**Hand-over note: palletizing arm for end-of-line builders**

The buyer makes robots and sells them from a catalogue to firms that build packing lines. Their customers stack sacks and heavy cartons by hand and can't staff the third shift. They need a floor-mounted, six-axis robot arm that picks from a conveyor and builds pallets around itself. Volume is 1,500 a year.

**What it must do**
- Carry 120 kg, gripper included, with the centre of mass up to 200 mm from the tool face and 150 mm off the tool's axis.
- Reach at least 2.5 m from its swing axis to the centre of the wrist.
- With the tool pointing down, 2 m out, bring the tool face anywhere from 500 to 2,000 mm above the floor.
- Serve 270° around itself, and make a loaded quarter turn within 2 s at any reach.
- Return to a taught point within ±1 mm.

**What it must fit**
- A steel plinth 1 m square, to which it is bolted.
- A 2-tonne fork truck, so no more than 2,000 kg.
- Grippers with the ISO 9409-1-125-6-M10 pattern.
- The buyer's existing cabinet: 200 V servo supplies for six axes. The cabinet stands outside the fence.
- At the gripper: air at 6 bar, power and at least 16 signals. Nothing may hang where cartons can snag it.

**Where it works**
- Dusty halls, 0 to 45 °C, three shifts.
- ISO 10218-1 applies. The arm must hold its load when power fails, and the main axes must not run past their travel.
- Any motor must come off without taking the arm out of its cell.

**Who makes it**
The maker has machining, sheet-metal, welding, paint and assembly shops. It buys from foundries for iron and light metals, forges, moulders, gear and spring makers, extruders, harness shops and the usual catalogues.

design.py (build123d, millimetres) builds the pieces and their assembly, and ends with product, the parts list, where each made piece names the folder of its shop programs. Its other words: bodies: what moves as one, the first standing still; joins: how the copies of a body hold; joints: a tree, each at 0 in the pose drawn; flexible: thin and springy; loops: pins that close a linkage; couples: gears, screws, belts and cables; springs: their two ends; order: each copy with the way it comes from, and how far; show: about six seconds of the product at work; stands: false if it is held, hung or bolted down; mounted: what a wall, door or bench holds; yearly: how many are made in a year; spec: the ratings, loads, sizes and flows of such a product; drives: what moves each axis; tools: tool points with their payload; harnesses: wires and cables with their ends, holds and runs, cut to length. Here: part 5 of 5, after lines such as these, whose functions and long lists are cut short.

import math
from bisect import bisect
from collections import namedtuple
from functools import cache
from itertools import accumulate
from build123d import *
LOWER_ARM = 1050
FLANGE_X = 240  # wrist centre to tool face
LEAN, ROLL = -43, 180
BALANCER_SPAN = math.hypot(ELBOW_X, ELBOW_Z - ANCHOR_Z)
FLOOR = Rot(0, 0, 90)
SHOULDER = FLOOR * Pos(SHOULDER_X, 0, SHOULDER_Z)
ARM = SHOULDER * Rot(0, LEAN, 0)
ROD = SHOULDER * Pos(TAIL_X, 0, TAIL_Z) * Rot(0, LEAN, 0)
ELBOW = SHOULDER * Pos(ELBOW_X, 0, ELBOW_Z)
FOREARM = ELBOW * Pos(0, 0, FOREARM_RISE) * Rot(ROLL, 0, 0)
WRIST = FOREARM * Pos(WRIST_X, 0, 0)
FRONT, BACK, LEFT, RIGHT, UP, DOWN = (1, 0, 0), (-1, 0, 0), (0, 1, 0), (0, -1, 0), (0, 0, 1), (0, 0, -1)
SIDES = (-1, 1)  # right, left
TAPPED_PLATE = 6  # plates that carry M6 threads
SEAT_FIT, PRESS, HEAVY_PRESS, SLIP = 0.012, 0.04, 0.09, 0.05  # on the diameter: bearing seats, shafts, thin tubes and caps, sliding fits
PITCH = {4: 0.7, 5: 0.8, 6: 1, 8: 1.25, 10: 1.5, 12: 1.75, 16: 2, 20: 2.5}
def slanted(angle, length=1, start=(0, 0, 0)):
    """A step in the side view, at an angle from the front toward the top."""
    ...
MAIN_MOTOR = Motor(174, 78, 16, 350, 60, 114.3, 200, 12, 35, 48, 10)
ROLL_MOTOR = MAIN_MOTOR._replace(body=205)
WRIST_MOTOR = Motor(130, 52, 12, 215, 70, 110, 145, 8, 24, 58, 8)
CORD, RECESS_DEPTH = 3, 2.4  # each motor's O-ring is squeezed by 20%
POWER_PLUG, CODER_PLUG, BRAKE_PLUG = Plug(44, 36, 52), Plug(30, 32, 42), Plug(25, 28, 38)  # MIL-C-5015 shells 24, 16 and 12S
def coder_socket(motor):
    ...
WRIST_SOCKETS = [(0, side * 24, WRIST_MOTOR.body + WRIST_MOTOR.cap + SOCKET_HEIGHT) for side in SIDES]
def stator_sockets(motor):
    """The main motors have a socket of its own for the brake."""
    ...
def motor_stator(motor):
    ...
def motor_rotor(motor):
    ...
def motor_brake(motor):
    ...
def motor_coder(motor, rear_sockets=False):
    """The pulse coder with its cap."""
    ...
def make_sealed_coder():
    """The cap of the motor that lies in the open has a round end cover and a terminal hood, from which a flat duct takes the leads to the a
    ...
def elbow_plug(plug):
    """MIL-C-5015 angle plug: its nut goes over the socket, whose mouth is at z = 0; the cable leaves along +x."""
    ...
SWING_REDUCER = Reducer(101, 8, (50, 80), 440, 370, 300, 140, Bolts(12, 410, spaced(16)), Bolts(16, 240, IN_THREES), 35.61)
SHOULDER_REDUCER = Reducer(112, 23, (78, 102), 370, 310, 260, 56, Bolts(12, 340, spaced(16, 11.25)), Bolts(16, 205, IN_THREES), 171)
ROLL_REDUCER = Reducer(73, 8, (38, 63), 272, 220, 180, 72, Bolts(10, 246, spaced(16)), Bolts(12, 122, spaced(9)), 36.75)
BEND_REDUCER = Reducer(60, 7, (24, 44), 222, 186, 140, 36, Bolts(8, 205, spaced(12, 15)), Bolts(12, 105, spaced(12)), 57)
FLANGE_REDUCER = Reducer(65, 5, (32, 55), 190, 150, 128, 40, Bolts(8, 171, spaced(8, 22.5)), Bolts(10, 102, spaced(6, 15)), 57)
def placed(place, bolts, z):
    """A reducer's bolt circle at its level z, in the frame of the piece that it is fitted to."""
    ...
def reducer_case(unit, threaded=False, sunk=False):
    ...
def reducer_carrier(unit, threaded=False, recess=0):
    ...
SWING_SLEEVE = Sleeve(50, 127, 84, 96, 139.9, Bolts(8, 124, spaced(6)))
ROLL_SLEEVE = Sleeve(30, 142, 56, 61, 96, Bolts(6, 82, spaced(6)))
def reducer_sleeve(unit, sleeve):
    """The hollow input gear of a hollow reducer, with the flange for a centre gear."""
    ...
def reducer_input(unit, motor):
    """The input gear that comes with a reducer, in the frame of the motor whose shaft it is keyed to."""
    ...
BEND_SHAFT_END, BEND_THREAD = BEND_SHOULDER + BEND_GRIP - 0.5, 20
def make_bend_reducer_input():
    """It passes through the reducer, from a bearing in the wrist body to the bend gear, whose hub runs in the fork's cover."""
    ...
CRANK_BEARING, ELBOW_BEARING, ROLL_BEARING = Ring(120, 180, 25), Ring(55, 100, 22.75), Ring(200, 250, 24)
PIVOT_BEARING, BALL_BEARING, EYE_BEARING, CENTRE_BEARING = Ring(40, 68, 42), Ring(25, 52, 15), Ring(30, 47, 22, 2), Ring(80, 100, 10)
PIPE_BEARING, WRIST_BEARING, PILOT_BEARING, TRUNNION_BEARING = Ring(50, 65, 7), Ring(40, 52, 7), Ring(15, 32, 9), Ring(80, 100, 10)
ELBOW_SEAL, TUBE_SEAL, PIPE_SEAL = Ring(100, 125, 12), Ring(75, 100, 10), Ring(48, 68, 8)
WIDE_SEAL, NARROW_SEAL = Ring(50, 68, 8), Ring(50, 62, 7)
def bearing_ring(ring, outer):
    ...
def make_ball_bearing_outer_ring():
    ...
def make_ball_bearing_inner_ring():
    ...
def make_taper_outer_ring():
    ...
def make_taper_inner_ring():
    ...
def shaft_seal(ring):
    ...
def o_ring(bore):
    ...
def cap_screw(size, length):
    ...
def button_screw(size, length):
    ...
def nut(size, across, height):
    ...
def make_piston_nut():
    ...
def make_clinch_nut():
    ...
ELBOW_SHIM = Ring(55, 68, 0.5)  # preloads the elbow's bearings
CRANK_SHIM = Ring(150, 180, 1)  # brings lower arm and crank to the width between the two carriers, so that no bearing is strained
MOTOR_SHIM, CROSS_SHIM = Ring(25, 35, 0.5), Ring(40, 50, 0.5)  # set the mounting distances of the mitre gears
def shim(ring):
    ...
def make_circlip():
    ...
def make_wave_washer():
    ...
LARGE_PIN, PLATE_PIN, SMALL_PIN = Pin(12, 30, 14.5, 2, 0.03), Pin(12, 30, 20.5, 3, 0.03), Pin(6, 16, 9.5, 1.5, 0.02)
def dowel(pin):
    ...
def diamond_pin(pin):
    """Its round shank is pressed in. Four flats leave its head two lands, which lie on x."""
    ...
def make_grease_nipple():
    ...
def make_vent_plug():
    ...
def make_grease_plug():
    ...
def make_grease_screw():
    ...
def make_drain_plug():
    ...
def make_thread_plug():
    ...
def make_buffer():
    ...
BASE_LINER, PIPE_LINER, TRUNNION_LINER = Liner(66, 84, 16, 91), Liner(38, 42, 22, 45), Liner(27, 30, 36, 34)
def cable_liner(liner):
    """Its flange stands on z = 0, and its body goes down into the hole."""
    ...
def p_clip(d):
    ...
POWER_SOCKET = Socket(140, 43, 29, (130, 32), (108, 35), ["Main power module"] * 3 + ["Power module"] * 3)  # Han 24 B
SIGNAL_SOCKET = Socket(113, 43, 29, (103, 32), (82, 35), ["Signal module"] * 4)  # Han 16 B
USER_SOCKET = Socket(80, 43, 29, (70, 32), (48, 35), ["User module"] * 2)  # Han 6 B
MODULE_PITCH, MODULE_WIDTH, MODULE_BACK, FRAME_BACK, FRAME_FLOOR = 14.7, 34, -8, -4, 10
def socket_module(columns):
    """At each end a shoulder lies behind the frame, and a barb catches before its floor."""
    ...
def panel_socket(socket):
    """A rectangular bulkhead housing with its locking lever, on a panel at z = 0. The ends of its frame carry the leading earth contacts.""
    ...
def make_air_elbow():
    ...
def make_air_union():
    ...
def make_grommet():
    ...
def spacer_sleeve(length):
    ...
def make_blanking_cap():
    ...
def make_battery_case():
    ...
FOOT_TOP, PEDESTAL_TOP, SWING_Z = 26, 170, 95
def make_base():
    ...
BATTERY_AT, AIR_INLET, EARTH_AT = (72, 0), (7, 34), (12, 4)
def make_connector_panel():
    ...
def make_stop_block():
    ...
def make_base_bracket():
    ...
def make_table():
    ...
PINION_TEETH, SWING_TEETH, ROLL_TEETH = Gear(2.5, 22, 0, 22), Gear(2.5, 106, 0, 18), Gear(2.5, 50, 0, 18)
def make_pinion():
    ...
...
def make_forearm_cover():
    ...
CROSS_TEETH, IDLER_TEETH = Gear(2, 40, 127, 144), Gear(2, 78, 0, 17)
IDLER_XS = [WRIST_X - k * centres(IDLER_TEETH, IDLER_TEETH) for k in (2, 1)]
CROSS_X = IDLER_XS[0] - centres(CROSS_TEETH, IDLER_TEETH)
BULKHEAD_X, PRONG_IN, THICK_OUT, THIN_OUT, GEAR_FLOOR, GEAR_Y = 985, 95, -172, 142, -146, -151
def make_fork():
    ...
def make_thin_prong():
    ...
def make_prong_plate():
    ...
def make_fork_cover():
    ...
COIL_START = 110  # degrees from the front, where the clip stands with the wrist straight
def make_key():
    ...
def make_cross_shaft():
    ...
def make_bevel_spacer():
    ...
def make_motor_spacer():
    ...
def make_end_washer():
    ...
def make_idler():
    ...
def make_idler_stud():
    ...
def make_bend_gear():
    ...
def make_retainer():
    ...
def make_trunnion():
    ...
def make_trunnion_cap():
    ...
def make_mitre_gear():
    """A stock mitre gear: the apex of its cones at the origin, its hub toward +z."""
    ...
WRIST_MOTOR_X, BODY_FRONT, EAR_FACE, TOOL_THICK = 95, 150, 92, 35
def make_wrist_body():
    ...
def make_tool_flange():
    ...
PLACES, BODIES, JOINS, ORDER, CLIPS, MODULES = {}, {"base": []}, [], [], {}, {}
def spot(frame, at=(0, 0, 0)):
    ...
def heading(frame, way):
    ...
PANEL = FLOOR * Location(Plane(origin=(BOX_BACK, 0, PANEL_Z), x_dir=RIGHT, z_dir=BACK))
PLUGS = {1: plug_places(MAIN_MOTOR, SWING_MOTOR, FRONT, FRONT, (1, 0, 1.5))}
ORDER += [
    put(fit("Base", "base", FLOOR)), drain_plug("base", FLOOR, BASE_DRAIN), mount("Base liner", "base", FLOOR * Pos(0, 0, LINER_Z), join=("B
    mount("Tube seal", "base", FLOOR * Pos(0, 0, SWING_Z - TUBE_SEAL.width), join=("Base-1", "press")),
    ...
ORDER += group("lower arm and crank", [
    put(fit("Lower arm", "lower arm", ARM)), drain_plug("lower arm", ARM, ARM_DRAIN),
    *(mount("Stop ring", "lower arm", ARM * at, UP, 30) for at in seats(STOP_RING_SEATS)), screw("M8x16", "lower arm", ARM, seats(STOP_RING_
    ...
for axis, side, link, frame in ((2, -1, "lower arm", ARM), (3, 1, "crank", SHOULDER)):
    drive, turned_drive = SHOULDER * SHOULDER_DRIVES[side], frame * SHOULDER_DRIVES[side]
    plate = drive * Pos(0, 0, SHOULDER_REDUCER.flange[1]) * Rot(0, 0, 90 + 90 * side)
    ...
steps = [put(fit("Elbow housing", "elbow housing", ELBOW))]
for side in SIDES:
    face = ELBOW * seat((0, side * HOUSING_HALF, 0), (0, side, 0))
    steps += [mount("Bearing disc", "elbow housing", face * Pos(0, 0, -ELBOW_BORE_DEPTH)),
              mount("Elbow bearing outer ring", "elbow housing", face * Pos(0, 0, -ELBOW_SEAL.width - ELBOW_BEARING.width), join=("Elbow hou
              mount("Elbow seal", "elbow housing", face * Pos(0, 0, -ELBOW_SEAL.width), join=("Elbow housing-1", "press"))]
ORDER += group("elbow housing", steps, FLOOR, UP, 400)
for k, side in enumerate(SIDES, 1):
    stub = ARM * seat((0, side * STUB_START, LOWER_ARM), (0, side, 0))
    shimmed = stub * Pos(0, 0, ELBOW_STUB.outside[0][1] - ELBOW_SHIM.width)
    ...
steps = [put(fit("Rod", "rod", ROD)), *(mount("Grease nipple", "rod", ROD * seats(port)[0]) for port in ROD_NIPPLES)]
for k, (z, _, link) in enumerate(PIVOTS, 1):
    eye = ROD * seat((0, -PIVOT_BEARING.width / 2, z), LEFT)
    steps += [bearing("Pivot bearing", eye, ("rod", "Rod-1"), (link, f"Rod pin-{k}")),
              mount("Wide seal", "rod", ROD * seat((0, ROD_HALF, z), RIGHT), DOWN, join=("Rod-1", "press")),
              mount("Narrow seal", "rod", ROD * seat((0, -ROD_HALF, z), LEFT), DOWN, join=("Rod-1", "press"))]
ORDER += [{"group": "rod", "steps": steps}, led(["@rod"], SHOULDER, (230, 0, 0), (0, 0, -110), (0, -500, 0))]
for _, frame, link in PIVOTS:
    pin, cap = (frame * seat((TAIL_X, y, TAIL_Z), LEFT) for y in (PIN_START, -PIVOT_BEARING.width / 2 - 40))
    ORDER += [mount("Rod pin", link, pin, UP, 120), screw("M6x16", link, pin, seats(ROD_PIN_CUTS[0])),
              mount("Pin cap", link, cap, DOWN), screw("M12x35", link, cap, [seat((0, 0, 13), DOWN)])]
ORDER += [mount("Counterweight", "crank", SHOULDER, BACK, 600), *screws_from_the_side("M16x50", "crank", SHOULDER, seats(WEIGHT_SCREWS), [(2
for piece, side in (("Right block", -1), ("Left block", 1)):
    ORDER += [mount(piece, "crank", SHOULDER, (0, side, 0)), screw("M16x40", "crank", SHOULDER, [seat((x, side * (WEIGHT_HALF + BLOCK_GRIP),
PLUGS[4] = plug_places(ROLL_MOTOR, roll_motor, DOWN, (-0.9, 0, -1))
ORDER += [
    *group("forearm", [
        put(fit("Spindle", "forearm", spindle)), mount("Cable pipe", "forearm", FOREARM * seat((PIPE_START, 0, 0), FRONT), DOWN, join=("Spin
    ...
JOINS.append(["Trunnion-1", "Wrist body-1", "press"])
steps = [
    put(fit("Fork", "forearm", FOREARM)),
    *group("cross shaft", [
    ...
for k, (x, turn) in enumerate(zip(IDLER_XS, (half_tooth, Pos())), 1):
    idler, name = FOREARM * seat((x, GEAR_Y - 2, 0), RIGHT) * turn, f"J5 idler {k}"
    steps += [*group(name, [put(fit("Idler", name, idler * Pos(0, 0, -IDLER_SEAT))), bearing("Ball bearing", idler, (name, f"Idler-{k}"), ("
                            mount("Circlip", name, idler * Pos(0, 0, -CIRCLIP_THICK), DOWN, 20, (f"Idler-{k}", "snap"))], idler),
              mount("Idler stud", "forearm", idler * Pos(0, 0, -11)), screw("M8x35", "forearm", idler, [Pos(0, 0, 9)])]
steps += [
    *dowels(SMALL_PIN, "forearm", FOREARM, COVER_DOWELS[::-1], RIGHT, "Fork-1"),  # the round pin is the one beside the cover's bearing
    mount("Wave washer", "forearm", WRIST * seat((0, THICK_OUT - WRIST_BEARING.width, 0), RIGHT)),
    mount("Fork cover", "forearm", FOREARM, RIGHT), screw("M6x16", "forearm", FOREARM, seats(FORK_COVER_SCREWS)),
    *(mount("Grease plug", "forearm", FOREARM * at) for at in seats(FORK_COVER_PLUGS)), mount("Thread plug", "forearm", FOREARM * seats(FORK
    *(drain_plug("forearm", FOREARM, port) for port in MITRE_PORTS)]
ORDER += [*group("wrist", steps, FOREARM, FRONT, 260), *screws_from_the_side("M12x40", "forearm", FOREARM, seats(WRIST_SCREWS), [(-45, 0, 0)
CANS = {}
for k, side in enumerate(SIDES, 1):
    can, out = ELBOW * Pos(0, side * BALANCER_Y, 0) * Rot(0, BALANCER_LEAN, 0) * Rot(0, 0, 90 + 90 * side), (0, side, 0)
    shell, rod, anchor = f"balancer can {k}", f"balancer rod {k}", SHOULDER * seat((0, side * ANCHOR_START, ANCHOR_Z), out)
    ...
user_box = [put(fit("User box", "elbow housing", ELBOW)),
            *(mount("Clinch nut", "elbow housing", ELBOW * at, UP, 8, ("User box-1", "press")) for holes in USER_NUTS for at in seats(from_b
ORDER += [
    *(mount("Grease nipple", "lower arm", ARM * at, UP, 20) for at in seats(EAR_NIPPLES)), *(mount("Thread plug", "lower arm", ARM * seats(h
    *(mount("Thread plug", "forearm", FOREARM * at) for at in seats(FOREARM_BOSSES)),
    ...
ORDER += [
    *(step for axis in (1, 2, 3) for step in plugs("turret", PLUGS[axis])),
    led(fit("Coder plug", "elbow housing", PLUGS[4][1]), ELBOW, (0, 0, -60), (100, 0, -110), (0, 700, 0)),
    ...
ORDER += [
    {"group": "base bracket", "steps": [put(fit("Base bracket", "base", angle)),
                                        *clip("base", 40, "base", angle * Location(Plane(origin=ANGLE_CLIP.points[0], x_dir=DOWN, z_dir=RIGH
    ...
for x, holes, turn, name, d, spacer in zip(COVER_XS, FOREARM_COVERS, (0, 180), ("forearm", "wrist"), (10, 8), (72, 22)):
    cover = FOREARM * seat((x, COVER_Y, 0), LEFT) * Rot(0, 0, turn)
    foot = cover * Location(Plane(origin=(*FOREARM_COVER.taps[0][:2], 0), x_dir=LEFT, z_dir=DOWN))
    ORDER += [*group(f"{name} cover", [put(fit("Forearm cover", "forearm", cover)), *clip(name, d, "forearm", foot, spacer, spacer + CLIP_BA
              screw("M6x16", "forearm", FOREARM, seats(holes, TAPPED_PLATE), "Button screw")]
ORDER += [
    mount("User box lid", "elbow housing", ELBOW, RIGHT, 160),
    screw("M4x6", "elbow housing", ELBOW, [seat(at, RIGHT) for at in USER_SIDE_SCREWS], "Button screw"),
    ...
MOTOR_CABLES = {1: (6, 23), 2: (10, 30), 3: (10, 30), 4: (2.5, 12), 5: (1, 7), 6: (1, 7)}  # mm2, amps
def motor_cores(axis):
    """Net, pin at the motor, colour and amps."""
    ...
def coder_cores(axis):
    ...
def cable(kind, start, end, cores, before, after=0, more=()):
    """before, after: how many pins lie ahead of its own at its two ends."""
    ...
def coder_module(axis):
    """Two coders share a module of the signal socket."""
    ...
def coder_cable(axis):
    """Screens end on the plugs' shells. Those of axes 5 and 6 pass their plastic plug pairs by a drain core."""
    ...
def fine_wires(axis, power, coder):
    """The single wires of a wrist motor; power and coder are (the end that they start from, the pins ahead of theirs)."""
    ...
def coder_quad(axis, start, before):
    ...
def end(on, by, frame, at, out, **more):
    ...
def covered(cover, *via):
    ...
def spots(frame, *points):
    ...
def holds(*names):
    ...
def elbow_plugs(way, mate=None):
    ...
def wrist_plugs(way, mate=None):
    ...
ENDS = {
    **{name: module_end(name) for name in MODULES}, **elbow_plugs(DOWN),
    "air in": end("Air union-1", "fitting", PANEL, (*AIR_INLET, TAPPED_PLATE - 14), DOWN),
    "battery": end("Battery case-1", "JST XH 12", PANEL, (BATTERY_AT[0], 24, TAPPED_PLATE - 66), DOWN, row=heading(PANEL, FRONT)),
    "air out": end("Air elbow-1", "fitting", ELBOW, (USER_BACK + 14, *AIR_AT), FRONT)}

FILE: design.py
for axis, (power, coder, *brakes) in PLUGS.items():
    unit = f"Main motor {{}}-{axis}" if axis < 4 else "Roll motor {}-1"
    marked = {"keyed": "shell size and axis label"}
    ENDS[f"motor {axis}"] = end(unit.format("stator"), "heavy-duty", power, (POWER_PLUG.reach, 0, POWER_PLUG.rise), FRONT, drawn=f"Power plug-{axis}", amps=46, mm2=10, **marked)
    ENDS[f"coder {axis}"] = end(unit.format("pulse coder"), "heavy-duty", coder, (CODER_PLUG.reach, 0, CODER_PLUG.rise), FRONT, drawn=f"Coder plug-{axis}", amps=5, **marked)
    for brake in brakes:
        ENDS[f"brake {axis}"] = end(unit.format("stator"), "heavy-duty", brake, (BRAKE_PLUG.reach, 0, BRAKE_PLUG.rise), FRONT, drawn=f"Brake plug-{axis}", amps=13, **marked)

RIGHT_PORT, LEFT_PORT = ([(-245, side * 30, -345), (-150, side * 120, -325), PORTS[side]] for side in SIDES)
USER_LEAD = spots(ELBOW, (-330, -25, 50), (-440, -52, 22), (-560, -40, 4), (-606, -64, 3))
SHOULDER_LOOP = spots(SHOULDER, (-195, -15, -345), (-100, -25, -400), (0, -35, -430), (85, -45, -330), (0, -48, -215), (-150, -48, -150), (-212, -48, 0))
ROLL_LOOP = spots(ELBOW, (-305, 102, 215), (-335, 70, 280), (-320, 15, 280), (-265, 0, 259), (-190, 0, 252), (0, 0, 250), (280, 0, 250))
# The motor of axis 6 comes with its leads, which are drawn through the trunnion as it goes in. They turn onto the flange at rest, and are clipped there and on
# the open prong plate. Between the clips, one greased turn rises clear of itself, and opens and closes with axis 5.
TRUNNION_TURN = spots(WRIST, (-3, 98, -7), (6, 117, -6), (17, 121, 12), (9, 119, 26))
BEND_COIL = spots(WRIST, *(slanted(COIL_START + 45 * k, 38 + 1.75 * k, (0, 119 + 1.25 * k, 0)) for k in range(1, 9)))
PRONG_WAY = spots(WRIST, (-190, 126, 12), (-260, 121, 0), (-350, 116, 0), (-450, 94, 0), (-560, 82, 0))
PANEL_TAILS = {**{f"power {k}": 214 - 4 * k for k in range(1, 7)}, **{f"signal {k}": 228 - 6 * k for k in range(1, 5)}, "battery": 185}  # long enough to hold the panel off

HARNESSES = [
    {"name": "Arm", "after": "Bulkhead nut-1", "ends": ENDS, "holds": holds("base", "turret", "arm foot", "arm top", "elbow"),
     "runs": [
         *(covered("ties", name, length, "base") for name, length in PANEL_TAILS.items()), ["air in", 200, "base"],
         ["base", 712, *spots(FLOOR, (-85, 0, 28), (-20, 0, 48), (3, 0, 120), (0, 0, 270), (15, 0, 400)), "turret"],
         covered("sleeve", "turret", 675, *spots(SHOULDER, *RIGHT_PORT, (-190, -305, -340), (-300, -260, -325)), "motor 1"),
         ["turret", 680, *spots(SHOULDER, *RIGHT_PORT, (-180, -290, -310), (-300, -250, -272)), "coder 1"],
         covered("sleeve", "turret", 730, *spots(SHOULDER, *RIGHT_PORT, (-60, -350, -245)), "motor 2"),
         ["turret", 835, *spots(SHOULDER, *RIGHT_PORT, (-125, -400, -290), (-115, -520, -165)), "coder 2"],
         covered("sleeve", "turret", 730, *spots(SHOULDER, *LEFT_PORT, (-60, 350, -245)), "motor 3"),
         ["turret", 835, *spots(SHOULDER, *LEFT_PORT, (-125, 400, -290), (-115, 520, -165)), "coder 3"],
         covered("sleeve", "turret", 740, *spots(SHOULDER, *RIGHT_PORT, (-170, -275, -385), (-300, -248, -450)), "brake 1"),
         covered("sleeve", "turret", 660, *spots(SHOULDER, *RIGHT_PORT, (-135, -275, -260), (-110, -290, -160)), "brake 2"),
         covered("sleeve", "turret", 660, *spots(SHOULDER, *LEFT_PORT, (-135, 275, -260), (-110, 290, -160)), "brake 3"),
         covered("sleeve", "turret", 1260, *SHOULDER_LOOP, spot(ARM, (-138, -48, 155)), "arm foot"),
         covered("ties", "arm foot", 655, *spots(ARM, (-48, -46, 375), (10, -30, 620), (50, -5, 820)), "arm top"),
         covered("sleeve", "arm top", 404, *spots(ELBOW, (40, 0, 30), (-70, 0, 66)), "elbow"),
         covered("sleeve", "elbow", 198, "motor 4"), ["elbow", 305, *spots(ELBOW, (-320, 45, 38), (-390, 62, 28)), "coder 4"],
         *(["elbow", length, *USER_LEAD, name] for name, length in (("tool power", 555), ("tool signal 1", 540), ("tool signal 2", 525), ("air out", 590))),
         covered("sleeve", "elbow", 335, *spots(ELBOW, (-265, 25, 30), (-295, 70, 0)), "wrist motors"), ["elbow", 220, *spots(ELBOW, (-255, 20, 35), (-262, 65, 5)), "wrist coders"]],
     "wires": [
         *([net, f"power {axis}.{k}", f"motor {axis}.{k}", f"{MOTOR_CABLES[axis][0]} mm2 torsion flex 600 V {colour}", amps]
           for axis in (1, 2, 3) for net, k, colour, amps in motor_cores(axis)[:4]),
         *([net, f"{start}.{pins + k}", f"{to}.{pins + k}", f"{MOTOR_CABLES[axis][0] if k < 5 else 0.75} mm2 torsion flex 600 V {colour}", amps]
           for axis, start, to, pins in ((4, "power 4", "motor 4", 0), (5, "power 5", "wrist motors", 0), (6, "power 5", "wrist motors", 6))
           for net, k, colour, amps in motor_cores(axis)),
         *([net, f"power 4.{2 * axis + k}", f"brake {axis}.{k - 4}", f"0.75 mm2 torsion flex 600 V {colour}", amps]
           for axis in (1, 2, 3) for net, k, colour, amps in motor_cores(axis)[4:]),
         *([net, f"battery.{2 * axis + k - 8}", f"{coder_module(axis)[0]}.{coder_module(axis)[1] + k}", f"AWG24 {colour}", amps]
           for axis in MOTOR_CABLES for net, k, colour, amps in coder_cores(axis)[6:])],

     "cables": [
         *(coder_cable(axis) for axis in MOTOR_CABLES),
         cable("8x0.5 torsion robot cable", "power 6", "tool power", [(f"TOOL_P{k}", k, "black", 2) for k in range(1, 9)], 0),
         *(cable("12x0.25 screened torsion robot cable", "signal 4", f"tool signal {n}", [(f"TOOL_S{pins + k}", k, "white", 0.1) for k in range(1, 13)], pins) for n, pins in ((1, 0), (2, 12))),
         {"kind": "PU hose 10x7", "d": 10, "from": "air in", "to": "air out"}]},
    {"name": "Earth", "after": "Battery case-1",
     "ends": {"frame": end("Power socket-1", "ferrule", PLACES["Power socket"][0], (5 - POWER_SOCKET.window[0] / 2, 0, FRAME_BACK), DOWN, mm2=10),
              "panel": end("Connector panel-1", "ring M6", PANEL, (*EARTH_AT, 0), BACK, row=heading(PANEL, DOWN))},
     "runs": [["frame", 130, "panel"]], "wires": [["PE", "frame.PE", "panel.1", "10 mm2 flex green-yellow"]]},
    {"name": "Forearm", "after": "Bulkhead nut-1", "holds": holds("roll", "forearm"),
     "ends": {**elbow_plugs(UP, "Arm"), **wrist_plugs(BACK),
              **{name: end("Wrist motor pulse coder-1", by, PLACES["Wrist motor pulse coder"][0], at, UP) for name, by, at in zip(("motor 5", "coder 5"), ("M17 6", "M17 9"), WRIST_SOCKETS)}},
     "runs": [["wrist motors", 70, "roll"], ["wrist coders", 80, "roll"], covered("braid", "roll", 1100, *ROLL_LOOP, "forearm"),
              *(["forearm", length, name] for name, length in (("motor 5", 105), ("coder 5", 105), ("motor 6", 152), ("coder 6", 156)))],
     "wires": [wire for k in (0, 1) for wire in fine_wires(5 + k, ("wrist motors", 6 * k), ("wrist coders", 10 * k))],
     "cables": [coder_quad(5 + k, "wrist coders", 10 * k) for k in (0, 1)]},
    {"name": "Wrist", "after": "@J6 motor", "holds": holds("trunnion", "prong", "wrist"),
     "ends": {"motor": end("Wrist motor stator-2", "lead", WRIST, (0, WRIST_MOTOR.square / 2 - 1, 0), LEFT, row=heading(WRIST, FRONT), pitch=0.8), **wrist_plugs(FRONT, "Forearm")},
     "runs": [covered("braid", "motor", 122, *TRUNNION_TURN, "trunnion"), covered("braid", "trunnion", 335, *BEND_COIL, "prong"), covered("braid", "prong", 585, *PRONG_WAY, "wrist"),
              covered("braid", "wrist", 140, "motor 6"), covered("braid", "wrist", 140, "coder 6")],
     "wires": fine_wires(6, ("motor", 0), ("motor", 6)), "cables": [coder_quad(6, "motor", 6)]}]


def copies(piece, shape):
    return [place * shape for place in PLACES[piece]]


if __name__ == "__main__":
    assembly = Compound(children=[
        *copies("Base", make_base()),  # Base
        *copies("Swing gear", make_swing_gear()),  # Swing gear
        *copies("Table", make_table()),  # Table
        *copies("Turret", make_turret()),  # Turret
        *copies("Cable tube", make_cable_tube()),  # Cable tube
        *copies("Turret bracket", make_turret_bracket()),  # Turret bracket
        *copies("Pinion", make_pinion()),  # Pinion
        *copies("Stop block", make_stop_block()),  # Stop block
        *copies("Stop dog", make_stop_dog()),  # Stop dog
        *copies("Lower arm", make_lower_arm()),  # Lower arm
        *copies("Arm bracket", make_arm_bracket()),  # Arm bracket
        *copies("Crank", make_crank()),  # Crank
        *copies("Motor plate", make_motor_plate()),  # Motor plate
        *copies("Elbow housing", make_elbow_housing()),  # Elbow housing
        *copies("Bearing disc", make_bearing_disc()),  # Bearing disc
        *copies("Elbow stub", make_elbow_stub()),  # Elbow stub
        *copies("Rod", make_rod()),  # Rod
        *copies("Rod pin", make_rod_pin()),  # Rod pin
        *copies("Pin cap", make_pin_cap()),  # Pin cap
        *copies("Counterweight", make_counterweight()),  # Counterweight
        *copies("Right block", make_right_block()),  # Right block
        *copies("Left block", make_left_block()),  # Left block
        *copies("Spindle", make_spindle()),  # Spindle
        *copies("Cable pipe", make_cable_pipe()),  # Cable pipe
        *copies("Forearm", make_forearm()),  # Forearm
        *copies("Roll gear", make_roll_gear()),  # Roll gear
        *copies("Gear case", make_gear_case()),  # Gear case
        *copies("Barrel cover", make_barrel_cover()),  # Barrel cover
        *copies("Fork", make_fork()),  # Fork
        *copies("Cross shaft", make_cross_shaft()),  # Cross shaft
        *copies("Retainer", make_retainer()),  # Retainer
        *copies("Bevel spacer", make_bevel_spacer()),  # Bevel spacer
        *copies("Motor spacer", make_motor_spacer()),  # Motor spacer
        *copies("End washer", make_end_washer()),  # End washer
        *copies("Wrist body", make_wrist_body()),  # Wrist body
        *copies("Tool flange", make_tool_flange()),  # Tool flange
        *copies("Bend gear", make_bend_gear()),  # Bend gear
        *copies("Idler", make_idler()),  # Idler
        *copies("Idler stud", make_idler_stud()),  # Idler stud
        *copies("Fork cover", make_fork_cover()),  # Fork cover
        *copies("Thin prong", make_thin_prong()),  # Thin prong
        *copies("Prong plate", make_prong_plate()),  # Prong plate
        *copies("Trunnion", make_trunnion()),  # Trunnion
        *copies("Trunnion cap", make_trunnion_cap()),  # Trunnion cap
        *copies("Anchor stub", make_anchor_stub()),  # Anchor stub
        *copies("Can tube", make_can_tube()),  # Can tube
        *copies("Can foot", make_can_foot()),  # Can foot
        *copies("Outer spring", make_outer_spring()),  # Outer spring
        *copies("Inner spring", make_inner_spring()),  # Inner spring
        *copies("Pull rod", make_pull_rod()),  # Pull rod
        *copies("Piston", make_piston()),  # Piston
        *copies("Can head", make_can_head()),  # Can head
        *copies("Can lug", make_can_lug()),  # Can lug
        *copies("Rod eye", make_rod_eye()),  # Rod eye
        *copies("Stub washer", make_stub_washer()),  # Stub washer
        *copies("User box", make_user_box()),  # User box
        *copies("Plug plate", make_plug_plate()),  # Plug plate
        *copies("Base bracket", make_base_bracket()),  # Base bracket
        *copies("Arm plate", make_arm_plate()),  # Arm plate
        *copies("Forearm cover", make_forearm_cover()),  # Forearm cover
        *copies("User box lid", make_user_box_lid()),  # User box lid
        *copies("Connector panel", make_connector_panel()),  # Connector panel
        *copies("Cable clip 40", p_clip(40)),  # Cable clip 40
        *copies("Tube seal", shaft_seal(TUBE_SEAL)),  # Tube seal
        *copies("Base liner", cable_liner(BASE_LINER)),  # Base liner
        *copies("Drain plug", make_drain_plug()),  # Drain plug
        *copies("Swing reducer input", reducer_sleeve(SWING_REDUCER, SWING_SLEEVE)),  # Swing reducer input
        *copies("Swing reducer case", reducer_case(SWING_REDUCER, threaded=True)),  # Swing reducer case
        *copies("Swing reducer carrier", reducer_carrier(SWING_REDUCER)),  # Swing reducer carrier
        *copies("Centre bearing outer ring", bearing_ring(CENTRE_BEARING, outer=True)),  # Centre bearing outer ring
        *copies("Centre bearing inner ring", bearing_ring(CENTRE_BEARING, outer=False)),  # Centre bearing inner ring
        *copies("Dowel", dowel(LARGE_PIN)),  # Dowel
        *copies("Diamond pin", diamond_pin(LARGE_PIN)),  # Diamond pin
        *copies("Plate diamond pin", diamond_pin(PLATE_PIN)),  # Plate diamond pin
        *copies("Grease screw", make_grease_screw()),  # Grease screw
        *copies("Grommet", make_grommet()),  # Grommet
        *copies("Main motor stator", motor_stator(MAIN_MOTOR)),  # Main motor stator
        *copies("Main motor brake", motor_brake(MAIN_MOTOR)),  # Main motor brake
        *copies("Main motor pulse coder", motor_coder(MAIN_MOTOR)),  # Main motor pulse coder
        *copies("Main motor rotor", motor_rotor(MAIN_MOTOR)),  # Main motor rotor
        *copies("O-ring 115", o_ring(115)),  # O-ring 115
        *copies("Power plug", elbow_plug(POWER_PLUG)),  # Power plug
        *copies("Coder plug", elbow_plug(CODER_PLUG)),  # Coder plug
        *copies("Brake plug", elbow_plug(BRAKE_PLUG)),  # Brake plug
        *copies("Buffer", make_buffer()),  # Buffer
        *copies("Stop ring", make_stop_ring()),  # Stop ring
        *copies("Spacer 18", spacer_sleeve(18)),  # Spacer 18
        *copies("Spacer 22", spacer_sleeve(22)),  # Spacer 22
        *copies("Cable clip 30", p_clip(30)),  # Cable clip 30
        *copies("Crank bearing outer ring", bearing_ring(CRANK_BEARING, outer=True)),  # Crank bearing outer ring
        *copies("Crank bearing inner ring", bearing_ring(CRANK_BEARING, outer=False)),  # Crank bearing inner ring
        *copies("Shoulder reducer case", reducer_case(SHOULDER_REDUCER)),  # Shoulder reducer case
        *copies("Shoulder reducer carrier", reducer_carrier(SHOULDER_REDUCER)),  # Shoulder reducer carrier
        *copies("Grease nipple", make_grease_nipple()),  # Grease nipple
        *copies("Vent plug", make_vent_plug()),  # Vent plug
        *copies("Crank shim", shim(CRANK_SHIM)),  # Crank shim
        *copies("Shoulder reducer input", reducer_input(SHOULDER_REDUCER, MAIN_MOTOR)),  # Shoulder reducer input
        *copies("Elbow bearing outer ring", make_taper_outer_ring()),  # Elbow bearing outer ring
        *copies("Elbow bearing inner ring", make_taper_inner_ring()),  # Elbow bearing inner ring
        *copies("Elbow seal", shaft_seal(ELBOW_SEAL)),  # Elbow seal
        *copies("Shim", shim(ELBOW_SHIM)),  # Shim
        *copies("Pivot bearing outer ring", bearing_ring(PIVOT_BEARING, outer=True)),  # Pivot bearing outer ring
        *copies("Pivot bearing inner ring", bearing_ring(PIVOT_BEARING, outer=False)),  # Pivot bearing inner ring
        *copies("Wide seal", shaft_seal(WIDE_SEAL)),  # Wide seal
        *copies("Narrow seal", shaft_seal(NARROW_SEAL)),  # Narrow seal
        *copies("Roll bearing outer ring", bearing_ring(ROLL_BEARING, outer=True)),  # Roll bearing outer ring
        *copies("Roll bearing inner ring", bearing_ring(ROLL_BEARING, outer=False)),  # Roll bearing inner ring
        *copies("Roll reducer input", reducer_sleeve(ROLL_REDUCER, ROLL_SLEEVE)),  # Roll reducer input
        *copies("Roll reducer case", reducer_case(ROLL_REDUCER)),  # Roll reducer case
        *copies("Roll reducer carrier", reducer_carrier(ROLL_REDUCER, recess=100)),  # Roll reducer carrier
        *copies("Grease plug", make_grease_plug()),  # Grease plug
        *copies("Pipe liner", cable_liner(PIPE_LINER)),  # Pipe liner
        *copies("Pipe seal", shaft_seal(PIPE_SEAL)),  # Pipe seal
        *copies("Pipe bearing outer ring", bearing_ring(PIPE_BEARING, outer=True)),  # Pipe bearing outer ring
        *copies("Pipe bearing inner ring", bearing_ring(PIPE_BEARING, outer=False)),  # Pipe bearing inner ring
        *copies("Snap ring", slit_ring(SNAP_RING)),  # Snap ring
        *copies("O-ring 214", o_ring(CASE_O_RING)),  # O-ring 214
        *copies("Roll motor stator", motor_stator(ROLL_MOTOR)),  # Roll motor stator
        *copies("Roll motor brake", motor_brake(ROLL_MOTOR)),  # Roll motor brake
        *copies("Roll motor pulse coder", motor_coder(ROLL_MOTOR)),  # Roll motor pulse coder
        *copies("Roll motor rotor", motor_rotor(ROLL_MOTOR)),  # Roll motor rotor
        *copies("Key", make_key()),  # Key
        *copies("Mitre gear", make_mitre_gear()),  # Mitre gear
        *copies("Cross shim", shim(CROSS_SHIM)),  # Cross shim
        *copies("Motor shim", shim(MOTOR_SHIM)),  # Motor shim
        *copies("Wrist motor stator", motor_stator(WRIST_MOTOR)),  # Wrist motor stator
        *copies("Wrist motor brake", motor_brake(WRIST_MOTOR)),  # Wrist motor brake
        *copies("Wrist motor pulse coder", motor_coder(WRIST_MOTOR, rear_sockets=True)),  # Wrist motor pulse coder
        *copies("Wrist motor rotor", motor_rotor(WRIST_MOTOR)),  # Wrist motor rotor
        *copies("O-ring 110", o_ring(110)),  # O-ring 110
        *copies("Flange reducer case", reducer_case(FLANGE_REDUCER, sunk=True)),  # Flange reducer case
        *copies("Flange reducer carrier", reducer_carrier(FLANGE_REDUCER, threaded=True)),  # Flange reducer carrier
        *copies("Wrist motor sealed coder", make_sealed_coder()),  # Wrist motor sealed coder
        *copies("Flange reducer input", reducer_input(FLANGE_REDUCER, WRIST_MOTOR)),  # Flange reducer input
        *copies("Bend reducer input", make_bend_reducer_input()),  # Bend reducer input
        *copies("Bend reducer case", reducer_case(BEND_REDUCER)),  # Bend reducer case
        *copies("Bend reducer carrier", reducer_carrier(BEND_REDUCER)),  # Bend reducer carrier
        *copies("Ball bearing outer ring", make_ball_bearing_outer_ring()),  # Ball bearing outer ring
        *copies("Ball bearing inner ring", make_ball_bearing_inner_ring()),  # Ball bearing inner ring
        *copies("Wrist bearing outer ring", bearing_ring(WRIST_BEARING, outer=True)),  # Wrist bearing outer ring
        *copies("Wrist bearing inner ring", bearing_ring(WRIST_BEARING, outer=False)),  # Wrist bearing inner ring
        *copies("Trunnion bearing outer ring", bearing_ring(TRUNNION_BEARING, outer=True)),  # Trunnion bearing outer ring
        *copies("Trunnion bearing inner ring", bearing_ring(TRUNNION_BEARING, outer=False)),  # Trunnion bearing inner ring
        *copies("Pilot bearing outer ring", bearing_ring(PILOT_BEARING, outer=True)),  # Pilot bearing outer ring
        *copies("Pilot bearing inner ring", bearing_ring(PILOT_BEARING, outer=False)),  # Pilot bearing inner ring
        *copies("Trunnion liner", cable_liner(TRUNNION_LINER)),  # Trunnion liner
        *copies("Circlip", make_circlip()),  # Circlip
        *copies("Wave washer", make_wave_washer()),  # Wave washer
        *copies("Cover dowel", dowel(SMALL_PIN)),  # Cover dowel
        *copies("Cover diamond pin", diamond_pin(SMALL_PIN)),  # Cover diamond pin
        *copies("Thread plug", make_thread_plug()),  # Thread plug
        *copies("Guide bush", make_guide_bush()),  # Guide bush
        *copies("Piston nut", make_piston_nut()),  # Piston nut
        *copies("Wear band", slit_ring(WEAR_BAND)),  # Wear band
        *copies("Lock pin", slit_ring(LOCK_PIN)),  # Lock pin
        *copies("Eye bearing outer ring", bearing_ring(EYE_BEARING, outer=True)),  # Eye bearing outer ring
        *copies("Eye bearing inner ring", bearing_ring(EYE_BEARING, outer=False)),  # Eye bearing inner ring
        *copies("Clinch nut", make_clinch_nut()),  # Clinch nut
        *copies("User socket", panel_socket(USER_SOCKET)),  # User socket
        *copies("Blanking cap", make_blanking_cap()),  # Blanking cap
        *copies("Air elbow", make_air_elbow()),  # Air elbow
        *copies("Bulkhead nut", nut(16, 22, 4)),  # Bulkhead nut
        *copies("Spacer 72", spacer_sleeve(72)),  # Spacer 72
        *copies("Cable clip 10", p_clip(10)),  # Cable clip 10
        *copies("Cable clip 8", p_clip(8)),  # Cable clip 8
        *copies("Air union", make_air_union()),  # Air union
        *copies("Power socket", panel_socket(POWER_SOCKET)),  # Power socket
        *copies("Base socket", panel_socket(SIGNAL_SOCKET)),  # Base socket
        *copies("Main power module", socket_module(1)),  # Main power module
        *copies("Power module", socket_module(3)),  # Power module
        *copies("Signal module", socket_module(6)),  # Signal module
        *copies("User module", socket_module(3)),  # User module
        *copies("Battery case", make_battery_case()),  # Battery case
        *copies("Button screw M6x10", button_screw(6, 10)),  # Button screw M6x10
        *copies("Screw M16x110", cap_screw(16, 110)),  # Screw M16x110
        *copies("Screw M8x20", cap_screw(8, 20)),  # Screw M8x20
        *copies("Screw M12x35", cap_screw(12, 35)),  # Screw M12x35
        *copies("Screw M16x40", cap_screw(16, 40)),  # Screw M16x40
        *copies("Screw M8x16", cap_screw(8, 16)),  # Screw M8x16
        *copies("Screw M8x10", cap_screw(8, 10)),  # Screw M8x10
        *copies("Button screw M6x8", button_screw(6, 8)),  # Button screw M6x8
        *copies("Screw M8x60", cap_screw(8, 60)),  # Screw M8x60
        *copies("Screw M12x30", cap_screw(12, 30)),  # Screw M12x30
        *copies("Screw M6x30", cap_screw(6, 30)),  # Screw M6x30
        *copies("Screw M16x120", cap_screw(16, 120)),  # Screw M16x120
        *copies("Screw M12x70", cap_screw(12, 70)),  # Screw M12x70
        *copies("Screw M6x16", cap_screw(6, 16)),  # Screw M6x16
        *copies("Screw M16x50", cap_screw(16, 50)),  # Screw M16x50
        *copies("Screw M12x55", cap_screw(12, 55)),  # Screw M12x55
        *copies("Screw M12x80", cap_screw(12, 80)),  # Screw M12x80
        *copies("Screw M6x20", cap_screw(6, 20)),  # Screw M6x20
        *copies("Screw M10x90", cap_screw(10, 90)),  # Screw M10x90
        *copies("Button screw M5x10", button_screw(5, 10)),  # Button screw M5x10
        *copies("Screw M8x25", cap_screw(8, 25)),  # Screw M8x25
        *copies("Screw M8x30", cap_screw(8, 30)),  # Screw M8x30
        *copies("Screw M8x50", cap_screw(8, 50)),  # Screw M8x50
        *copies("Screw M10x40", cap_screw(10, 40)),  # Screw M10x40
        *copies("Screw M12x65", cap_screw(12, 65)),  # Screw M12x65
        *copies("Screw M8x35", cap_screw(8, 35)),  # Screw M8x35
        *copies("Screw M12x40", cap_screw(12, 40)),  # Screw M12x40
        *copies("Button screw M10x20", button_screw(10, 20)),  # Button screw M10x20
        *copies("Button screw M4x8", button_screw(4, 8)),  # Button screw M4x8
        *copies("Button screw M6x16", button_screw(6, 16)),  # Button screw M6x16
        *copies("Screw M6x80", cap_screw(6, 80)),  # Screw M6x80
        *copies("Button screw M4x6", button_screw(4, 6)),  # Button screw M4x6
        *copies("Button screw M4x10", button_screw(4, 10)),  # Button screw M4x10
    ])


# ---------------------------------------------------------------- the product
YELLOW, GREY, BLACK, RED = "#e8b812 paint", "#38383b paint", "#19191b paint", "#c22a35 plastic"


def made(material, finish, *names, **more):
    return {name: {"folder": name.lower().replace(" ", "_"), "material": material, "finish": finish, **more} for name in names}


def bought(name, finish, material, grams, *threads):
    return {"bought": name, "finish": finish, "material": material, "grams": grams, **({"threads": list(threads)} if threads else {})}


def thread(male, d, start, end, pitch=None):
    return {"male": male, "d": d, "pitch": pitch or PITCH[d], "from": list(start), "to": list(end)}


def bolt_threads(bolts, start, end):
    return [thread(False, bolts.size, a, b) for a, b in zip(placed(Pos(), bolts, start), placed(Pos(), bolts, end))]


def socket_thread(plug, at):
    return thread(True, plug.d - 6, at, (at[0], at[1] + 10, at[2]), 1.4)


def motor_pieces(name, title, sizes, stator, rotor, brake):
    radial = sizes is not WRIST_MOTOR
    return {f"{name} motor stator": bought(title, BLACK, "steel", stator, *(socket_thread(*socket) for socket in stator_sockets(sizes))),
            f"{name} motor rotor": bought(title, "steel", "steel", rotor, thread(False, 8, (0, 0, -sizes.reach), (0, 0, 24 - sizes.reach))),
            f"{name} motor brake": bought(title, "blackened steel", "steel", brake),
            f"{name} motor pulse coder": bought(title, RED, "PBT-GF30", 900, *[socket_thread(CODER_PLUG, coder_socket(sizes))] * radial)}


def reducer_pieces(name, title, grams, finish="steel", case=(), carrier=(), sleeve=()):
    return {f"{name} reducer {part}": bought(title, finish if part == "case" else "steel", "hardened steel", mass, *threads)
            for part, mass, threads in zip(("case", "carrier", "input"), grams, (case, carrier, sleeve))}


def bearing_pieces(name, title, *grams):
    return {f"{name} {ring} ring": bought(title, "ground steel", "bearing steel 100Cr6", mass) for ring, mass in zip(("outer", "inner"), grams)}


def socket_pieces(title, finish, housing, *inserts):
    return {housing[0]: bought(title, finish, "aluminium", housing[1]), **{name: bought(title, "#4a4b4e plastic", "PC V0", 20) for name in inserts}}


def hinge(name, on, moves, frame, at, axis, span=None, **more):
    return {"name": name, "type": "hinge", "on": on, "moves": moves, "at": spot(frame, at), "axis": heading(frame, axis), **({"range": span} if span else {}), **more}


def wheel(name, on, frame, at, axis):
    return hinge(name, on, name, frame, at, axis)


def couple(follows, drive, ratio, between, **more):
    return {"follows": follows, "drive": drive, "ratio": ratio, "between": between, **more}


def drive(joint, kind, k, rated, peak, speed):
    return {"joint": joint, "by": [f"{kind} motor stator-{k}", f"{kind} motor rotor-{k}"], "rated": rated, "peak": peak, "speed": speed, "brake": True}


WRIST_SERVO = "AC servo motor 1.4 kW, 7 N m at stall, up to 3000 rpm, 200 V, 130 flange, with 90 V brake and absolute pulse coder"
product = {
    "name": "S-420iF six-axis industrial robot",
    "yearly": 1500,
    "pieces": {
        **made("cast iron", GREY, "Base"), **made("cast iron", YELLOW, "Counterweight", "Right block", "Left block"),
        **made("ductile iron", YELLOW, "Table", "Turret", "Motor plate", "Lower arm", "Crank", "Rod", "Elbow housing"), **made("ductile iron", BLACK, "Wrist body"),
        **made("aluminium A356", YELLOW, "Gear case", "Forearm", "Fork", "Fork cover", "Thin prong"), **made("aluminium 6061-T6", YELLOW, "Trunnion cap", "Prong plate"),
        **made("case-hardening steel 16MnCr5", "steel", "Pinion", "Swing gear", "Roll gear", "Cross shaft", "Idler", "Bend gear"),
        **made("alloy steel 42CrMo4", "blackened steel", "Elbow stub", "Anchor stub", "Rod pin", "Tool flange"),
        **made("steel C45", "blackened steel", "Stub washer", "Pin cap", "Spindle", "Bevel spacer", "Motor spacer", "End washer", "Idler stud", "Trunnion", "Stop block"),
        **made("ductile iron", "blackened steel", "Piston"),
        **made("structural steel S355", "blackened steel", "Cable tube", "Cable pipe"),
        **made("structural steel S355", YELLOW, "Can tube", "Can head", "Can foot", "Can lug"),
        **made("steel C45", YELLOW, "Rod eye", threads=[thread(False, 20, (0, EYE_NECK - EYE_THREAD.sink[1], 0), (0, EYE_NECK - EYE_THREAD.depth, 0))]),
        **made("alloy steel 42CrMo4", "chrome", "Pull rod", threads=[thread(True, 20, (0, 0, a), (0, 0, b)) for a, b in ((0, PULL_ROD_THREADS[-1][1]), (PULL_ROD_LENGTH - PULL_ROD_THREADS[1][1], PULL_ROD_LENGTH))]),
        **made("spring steel", "blackened steel", "Outer spring", "Inner spring"),
        **made("mild steel S235", GREY, "Connector panel"), **made("mild steel S235", "zinc steel", "Retainer", "Bearing disc", "Base bracket", "Stop dog"),
        **made("mild steel S235", YELLOW, "Turret bracket", "Arm plate", "Arm bracket", "Plug plate", "Barrel cover", "Forearm cover"), **made("steel DC01", YELLOW, "User box", "User box lid"),
        **motor_pieces("Main", "AC servo motor 4.5 kW, 30 N m at stall, up to 3200 rpm, 200 V, 174 flange, with 90 V brake and absolute pulse coder", MAIN_MOTOR, 23000, 11000, 4500),
        **motor_pieces("Roll", "AC servo motor 2 kW, 12 N m at stall, up to 3000 rpm, 200 V, 174 flange, with 90 V brake and absolute pulse coder", ROLL_MOTOR, 13000, 6000, 4000),
        **motor_pieces("Wrist", WRIST_SERVO, WRIST_MOTOR, 6500, 2800, 1800), "Wrist motor sealed coder": bought(WRIST_SERVO, BLACK, "aluminium", 900),
        **reducer_pieces("Swing", "hollow cycloidal reducer size 320C, 35.61:1, with main bearings and seal", (32000, 44000, 4000),
                         case=bolt_threads(SWING_REDUCER.case_bolts, *SWING_REDUCER.flange[::-1]), sleeve=bolt_threads(SWING_SLEEVE.bolts, SWING_SLEEVE.end, SWING_SLEEVE.end - 15)),
        **reducer_pieces("Shoulder", "cycloidal reducer size 450E, 171:1, with main bearings and seal", (21000, 38000, 1000)),
        **reducer_pieces("Roll", "hollow cycloidal reducer size 100C, 36.75:1, with main bearings and seal", (9000, 10500, 1800), YELLOW,
                         sleeve=bolt_threads(ROLL_SLEEVE.bolts, ROLL_SLEEVE.end, ROLL_SLEEVE.end - 15)),
        **reducer_pieces("Bend", "cycloidal reducer size 80E, 57:1, with main bearings and seal", (6000, 6600, 450),
                         sleeve=[thread(False, 8, (0, 0, BEND_SHAFT_END), (0, 0, BEND_SHAFT_END - BEND_THREAD))]),
        **reducer_pieces("Flange", "cycloidal reducer size 40E, 57:1, with main bearings and seal", (3700, 5400, 450), BLACK, carrier=bolt_threads(FLANGE_REDUCER.carrier_bolts, 0, 20)),
        **bearing_pieces("Centre bearing", "ball bearing 6816, 80 x 100 x 10", 55, 115),
        **bearing_pieces("Pipe bearing", "ball bearing 6810, 50 x 65 x 7", 20, 32),
        **bearing_pieces("Wrist bearing", "ball bearing 6808, 40 x 52 x 7, sealed", 13, 20),
        **bearing_pieces("Trunnion bearing", "ball bearing 6816, 80 x 100 x 10, sealed", 55, 115),
        **bearing_pieces("Pilot bearing", "ball bearing 6002, 15 x 32 x 9", 13, 17),
        **bearing_pieces("Crank bearing", "crossed roller bearing 120 x 180 x 25, sealed", 800, 1600),
        **bearing_pieces("Elbow bearing", "taper roller bearing 30211, 55 x 100 x 22.75", 231, 469),
        **bearing_pieces("Roll bearing", "deep groove ball bearing 61840, 200 x 250 x 24, sealed", 850, 1850),
        **bearing_pieces("Eye bearing", "spherical plain bearing GE30 UK-2RS, 30 x 47 x 22, hard chrome on PTFE fabric, maintenance-free, sealed", 50, 100),
        **bearing_pieces("Pivot bearing", "matched pair of taper roller bearings, back to back, 40 x 68 x 42", 210, 390),
        "Ball bearing outer ring": {"bought": "BEARING 6205"}, "Ball bearing inner ring": {"bought": "BEARING 6205"},

        **{name: bought("rotary shaft seal {} x {} x {}, type A".format(*ring), "black rubber", "rubber NBR", grams)
           for name, ring, grams in (("Elbow seal", ELBOW_SEAL, 80), ("Tube seal", TUBE_SEAL, 55), ("Pipe seal", PIPE_SEAL, 25), ("Wide seal", WIDE_SEAL, 24), ("Narrow seal", NARROW_SEAL, 16))},
        **{name: {"bought": f"ORING {name.split()[-1]}x{CORD}"} for name in PLACES if "O-ring" in name},
        "Dowel": {"bought": "ISO2338 12x30"}, "Piston nut": {"bought": "ISO7040 M20"}, "Clinch nut": {"bought": "CLINCH M4"}, "Grease screw": {"bought": "ISO4026 M10x10"},
        "Cover dowel": {"bought": "ISO2338 6x16"}, "Lock pin": bought("slotted spring pin 5 x 24, ISO 8752", "blackened steel", "spring steel", 2),
        **{name: bought(f"straight diamond locating pin {pin.d} r6 x {pin.length}, head {pin.d - SLIP:g} with lands of {pin.land}", "ground steel", "hardened steel", grams)
           for name, pin, grams in (("Diamond pin", LARGE_PIN, 20), ("Plate diamond pin", PLATE_PIN, 23), ("Cover diamond pin", SMALL_PIN, 3))},
        **{name: bought("shim ring {} x {} x {}, steel, DIN 988".format(*ring), "steel", "steel", grams)
           for name, ring, grams in (("Shim", ELBOW_SHIM, 5), ("Crank shim", CRANK_SHIM, 60), ("Cross shim", CROSS_SHIM, 3), ("Motor shim", MOTOR_SHIM, 2))},
        **{name: bought("flanged nylon cable bushing {} x {} x {}".format(*liner), "white plastic", "PA6", grams)
           for name, liner, grams in (("Base liner", BASE_LINER, 45), ("Pipe liner", PIPE_LINER, 7), ("Trunnion liner", TRUNNION_LINER, 6))},
        "Wear band": {**bought("piston guide strip 9.5 x 1.5, PTFE with bronze, cut from the roll", "bronze", "PTFE", 26), "flexible": True},
        "Drain plug": bought("taper screw plug DIN906 M16x1.5", "blackened steel", "steel", 10, thread(True, 16, (0, 0, 0), (0, 0, -8), 1.5)),
        "Vent plug": bought("hex screw plug M6 with sealing ring", "zinc steel", "steel", 4, thread(True, 6, (0, 0, 0), (0, 0, -5.5))),
        "Mitre gear": bought("hardened mitre gear, module 2.5, 22 teeth, bore 24 with keyway", "steel", "steel C45", 370),
        "Key": bought("parallel key DIN6885 A 8 x 7 x 22", "steel", "steel C45", 9),
        "Guide bush": bought("wrapped composite bush 25 x 28 x 25", "bronze", "steel, bronze and PTFE", 23),
        "Buffer": bought("rubber stop buffer 44 x 24 with M10 stud", "black rubber", "rubber NR", 80, thread(True, 10, (0, 0, 0), (0, 0, -16))),
        "Stop ring": bought("polyurethane stop buffer 40 x 18, 70 Shore D, on a steel sole, counterbored for M8", "#e8b812 plastic", "TPU", 48),
        "Circlip": {**bought("bore circlip DIN 472 52 x 2, groove 55 x 2.15", "blackened spring steel", "spring steel", 9), "flexible": True},
        "Snap ring": {**bought("flat wire circlip for a 50 mm shaft, type SW, groove 49 x 1.6", "blackened spring steel", "spring steel", 4), "flexible": True},
        "Wave washer": {**bought("wave spring washer for a thin 52 mm bearing, 51.6 x 45.5 x 0.7, 100 N", "bright steel", "spring steel", 3), "flexible": True},
        "Grease nipple": bought("grease nipple M6, DIN 71412 A", "zinc steel", "steel", 3, thread(True, 6, (0, 0, 0), (0, 0, -5.5))),
        "Grease plug": bought("screw plug DIN908 M12x1.5 with copper ring", "blackened steel", "steel", 14, thread(True, 12, (0, 0, 0), (0, 0, -10.5), 1.5)),
        "Thread plug": bought("protective plug for a spare M12 thread", "black plastic", "PA6", 2, thread(True, 12, (0, 0, 0), (0, 0, -9))),
        **{f"Cable clip {d}": bought(f"heavy cushioned cable clip {d} mm, band 15 x 2, for M6", "zinc steel", "steel", d) for d in (8, 10, 30, 40)},
        "Power plug": bought("MIL-C-5015 angle plug, size 24-10, 7 contacts, 46 A", "black plastic", "aluminium", 210, thread(False, POWER_PLUG.d - 6, (0, 0, -9), (0, 0, 0), 1.4)),
        "Coder plug": bought("MIL-C-5015 angle plug, size 16, 10 contacts", "black plastic", "aluminium", 90, thread(False, CODER_PLUG.d - 6, (0, 0, -9), (0, 0, 0), 1.4)),
        "Brake plug": bought("MIL-C-5015 angle plug, size 12S-3, 2 contacts", "#55585c plastic", "aluminium", 50, thread(False, BRAKE_PLUG.d - 6, (0, 0, -9), (0, 0, 0), 1.4)),
        **socket_pieces("heavy-duty bulkhead socket set, size 24 B, with leading earth contact for 10 mm2 and six crimp modules: 12 contacts of 40 A, 36 of 16 A",
                        "#77797c paint", ("Power socket", 260), "Main power module", "Power module"),
        **socket_pieces("heavy-duty bulkhead socket set, size 16 B, with screen bar and four crimp modules of 24 contacts, 4 A", "#77797c paint", ("Base socket", 180), "Signal module"),
        **socket_pieces("heavy-duty bulkhead socket set, size 6 B, with two crimp modules of 12 contacts, 10 A", "#2b2b2d plastic", ("User socket", 90), "User module"),
        "Battery case": bought("battery case with four alkaline D cells, 6 V, a 0.5 A fuse and a 12-way header", "black plastic", "ABS", 680),
        "Air elbow": bought("bulkhead air elbow M16 x 1.5 with coupling", "blackened steel", "brass", 140, thread(True, 16, (0, 0, 0), (0, 0, -14), 1.5)),
        "Air union": bought("bulkhead push-in union M16 x 1.5 for 10 mm hose", "nickel", "brass", 35, thread(True, 16, (0, 0, 0), (0, 0, -14), 1.5)),
        "Grommet": bought(f"push-in cable bushing for a {PORT_D} mm hole", "black rubber", "rubber CR", 42),
        **{name: bought(f"distance tube 12 x 6.6 x {name.split()[-1]}", "zinc steel", "steel", round(0.62 * int(name.split()[-1]))) for name in PLACES if "Spacer" in name},
        "Bulkhead nut": bought("hex lock nut M16x1.5", "zinc steel", "steel", 6, thread(False, 16, (0, 0, 0), (0, 0, 4), 1.5)),
        "Blanking cap": bought("blanking cap for a 20 mm hole", "#6d7a94 plastic", "LDPE", 8),
        **{name: {"bought": {"Screw": "ISO4762 ", "Button screw": "ISO7380 "}[name.rsplit(" ", 1)[0]] + name.split()[-1]} for name in PLACES if "crew M" in name}},
    "bodies": BODIES,
    "joins": JOINS,
    "joints": [  # J2 and J3 reach their ends only together: the controller keeps the parallelogram within 60 degrees of square
        hinge("J1", "base", "turret", FLOOR, (0, 0, 0), UP, [-150, 150]),
        hinge("J2", "turret", "lower arm", SHOULDER, (0, 0, 0), LEFT, [-65 - LEAN, 75 - LEAN], after={"J3": -4}),
        hinge("J3", "turret", "crank", SHOULDER, (0, 0, 0), RIGHT, [-105, 30], after={"J2": 37 - LEAN}),
        hinge("elbow", "lower arm", "elbow housing", ELBOW, (0, 0, 0), LEFT),
        hinge("rod pivot", "crank", "rod", ROD, (0, 0, 0), LEFT),
        hinge("J4", "elbow housing", "forearm", FOREARM, (FOREARM_START, 0, 0), FRONT, [-300 - ROLL, 300 - ROLL]),
        hinge("J5", "forearm", "wrist body", WRIST, (0, 0, 0), RIGHT, [-130, 130]),
        hinge("J6", "wrist body", "tool flange", WRIST, (FLANGE_X, 0, 0), FRONT, [-360, 360]),
        *(hinge(f"balancer pivot {k}", "lower arm", f"balancer can {k}", can, (0, 0, 0), LEFT) for k, can in CANS.items()),
        *({"name": f"balancer stroke {k}", "type": "slide", "on": f"balancer can {k}", "moves": f"balancer rod {k}", "at": spot(can, (0, 0, CAN_BOTTOM)), "axis": heading(can, DOWN),
           "range": [-87, 135]} for k, can in CANS.items()),
        wheel("J1 centre gear", "turret", FLOOR, (0, 0, SWING_Z), UP), wheel("J1 rotor", "turret", SHOULDER, SWING_MOTOR_AT, UP),
        wheel("J2 rotor", "turret", SHOULDER, (0, -CHEEK_OUT, 0), LEFT), wheel("J3 rotor", "turret", SHOULDER, (0, CHEEK_OUT, 0), RIGHT),
        wheel("J4 centre gear", "elbow housing", FOREARM, (CASE_FACE, 0, 0), FRONT), wheel("J4 rotor", "elbow housing", ELBOW, ROLL_MOTOR_AT, FRONT),
        wheel("J5 input", "forearm", WRIST, (0, GEAR_Y, 0), RIGHT), *(wheel(f"J5 idler {k}", "forearm", FOREARM, (x, GEAR_Y, 0), RIGHT) for k, x in enumerate(IDLER_XS, 1)),
        wheel("J5 cross shaft", "forearm", FOREARM, (CROSS_X, GEAR_Y, 0), RIGHT), wheel("J5 rotor", "forearm", FOREARM, (BULKHEAD_X, 0, 0), BACK),
        wheel("J6 rotor", "wrist body", WRIST, (WRIST_MOTOR_X, 0, 0), FRONT)],
    "loops": [
        {"between": ["rod", "elbow housing"], "at": spot(ROD, (0, 0, LOWER_ARM)), "axis": heading(ROD, LEFT)},
        *({"between": [f"balancer rod {k}", "turret"], "at": spot(can, (0, 0, -BALANCER_SPAN)), "axis": heading(can, LEFT)} for k, can in CANS.items())],
    "couples": [
        couple("J1 centre gear", "J1", -SWING_REDUCER.ratio, ["Swing reducer input-1", "Swing reducer carrier-1"], unit=True),
        couple("J1 rotor", "J1 centre gear", -SWING_TEETH.teeth / PINION_TEETH.teeth, ["Pinion-1", "Swing gear-1"]),
        *(couple(f"J{k + 1} rotor", f"J{k + 1}", SHOULDER_REDUCER.ratio, [f"Shoulder reducer input-{k}", f"Shoulder reducer carrier-{k}"], unit=True) for k in (1, 2)),
        couple("J4 centre gear", "J4", ROLL_REDUCER.ratio, ["Roll reducer input-1", "Roll reducer carrier-1"], unit=True),
        couple("J4 rotor", "J4 centre gear", -ROLL_TEETH.teeth / PINION_TEETH.teeth, ["Pinion-2", "Roll gear-1"]),
        couple("J5 input", "J5", BEND_REDUCER.ratio, ["Bend reducer input-1", "Bend reducer carrier-1"], unit=True),
        couple("J5 idler 2", "J5 input", -1, ["Idler-2", "Bend gear-1"]), couple("J5 idler 1", "J5 idler 2", -1, ["Idler-1", "Idler-2"]),
        couple("J5 cross shaft", "J5 idler 1", -IDLER_TEETH.teeth / CROSS_TEETH.teeth, ["Cross shaft-1", "Idler-1"]),
        couple("J5 rotor", "J5 cross shaft", -1, ["Mitre gear-2", "Mitre gear-1"]),
        couple("J6 rotor", "J6", FLANGE_REDUCER.ratio, ["Flange reducer input-1", "Flange reducer carrier-1"], unit=True)],
    "springs": [{"copy": f"{piece}-{k}", "from": [f"balancer can {k}", spot(can, (0, 0, spring.foot))], "to": [f"balancer rod {k}", spot(can, (0, 0, spring.foot + spring.fitted))]}
                for k, can in CANS.items() for piece, spring in SPRINGS.items()],
    "drives": [  # rated: the motor's torque x the ratio x 0.8; on J1 the reducer's own rating, which is lower
        drive("J1", "Main", 1, 3100, 7800, 100), drive("J2", "Main", 2, 4100, 11000, 110), drive("J3", "Main", 3, 4100, 11000, 100),
        drive("J4", "Roll", 1, 800, 2400, 210), drive("J5", "Wrist", 1, 620, 1800, 150), drive("J6", "Wrist", 2, 315, 950, 260)],
    "tools": [{"on": "Tool flange-1", "at": spot(WRIST, (FLANGE_X, 0, 0)), "payload_kg": 120}],
    "harnesses": HARNESSES,
    "order": ORDER,
    "show": [
        {"move": {"J1": -55, "J2": 53, "J3": -10, "J4": -180, "J5": -80}, "seconds": 1.6},
        {"move": {"J2": 78, "J3": -38, "J5": -52}, "seconds": 0.8},
        {"move": {"J2": 48, "J3": -5, "J5": -85}, "seconds": 0.8},
        {"move": {"J1": 100, "J6": 180}, "seconds": 1.9},
        {"move": {"J2": 73, "J3": -45, "J5": -45}, "seconds": 0.8},
        {"move": {"J1": 0, "J2": 0, "J3": 0, "J4": 0, "J5": 0, "J6": 0}, "seconds": 1.6}],
    "stands": False,  # anchored to the floor of a fenced cell
    "mounted": ["Base-1"],
    "spec": {"grams": 1550000, "volts": 200, "mates": [["Tool flange-1", "PCD 125"]],
             "flows": [{"of": "air", "bar": 6, "in": spot(PANEL, (*AIR_INLET, TAPPED_PLATE + 18)), "out": spot(PLACES["Air elbow"][0], (0, -40, 33)), "bore": 6}]},
}
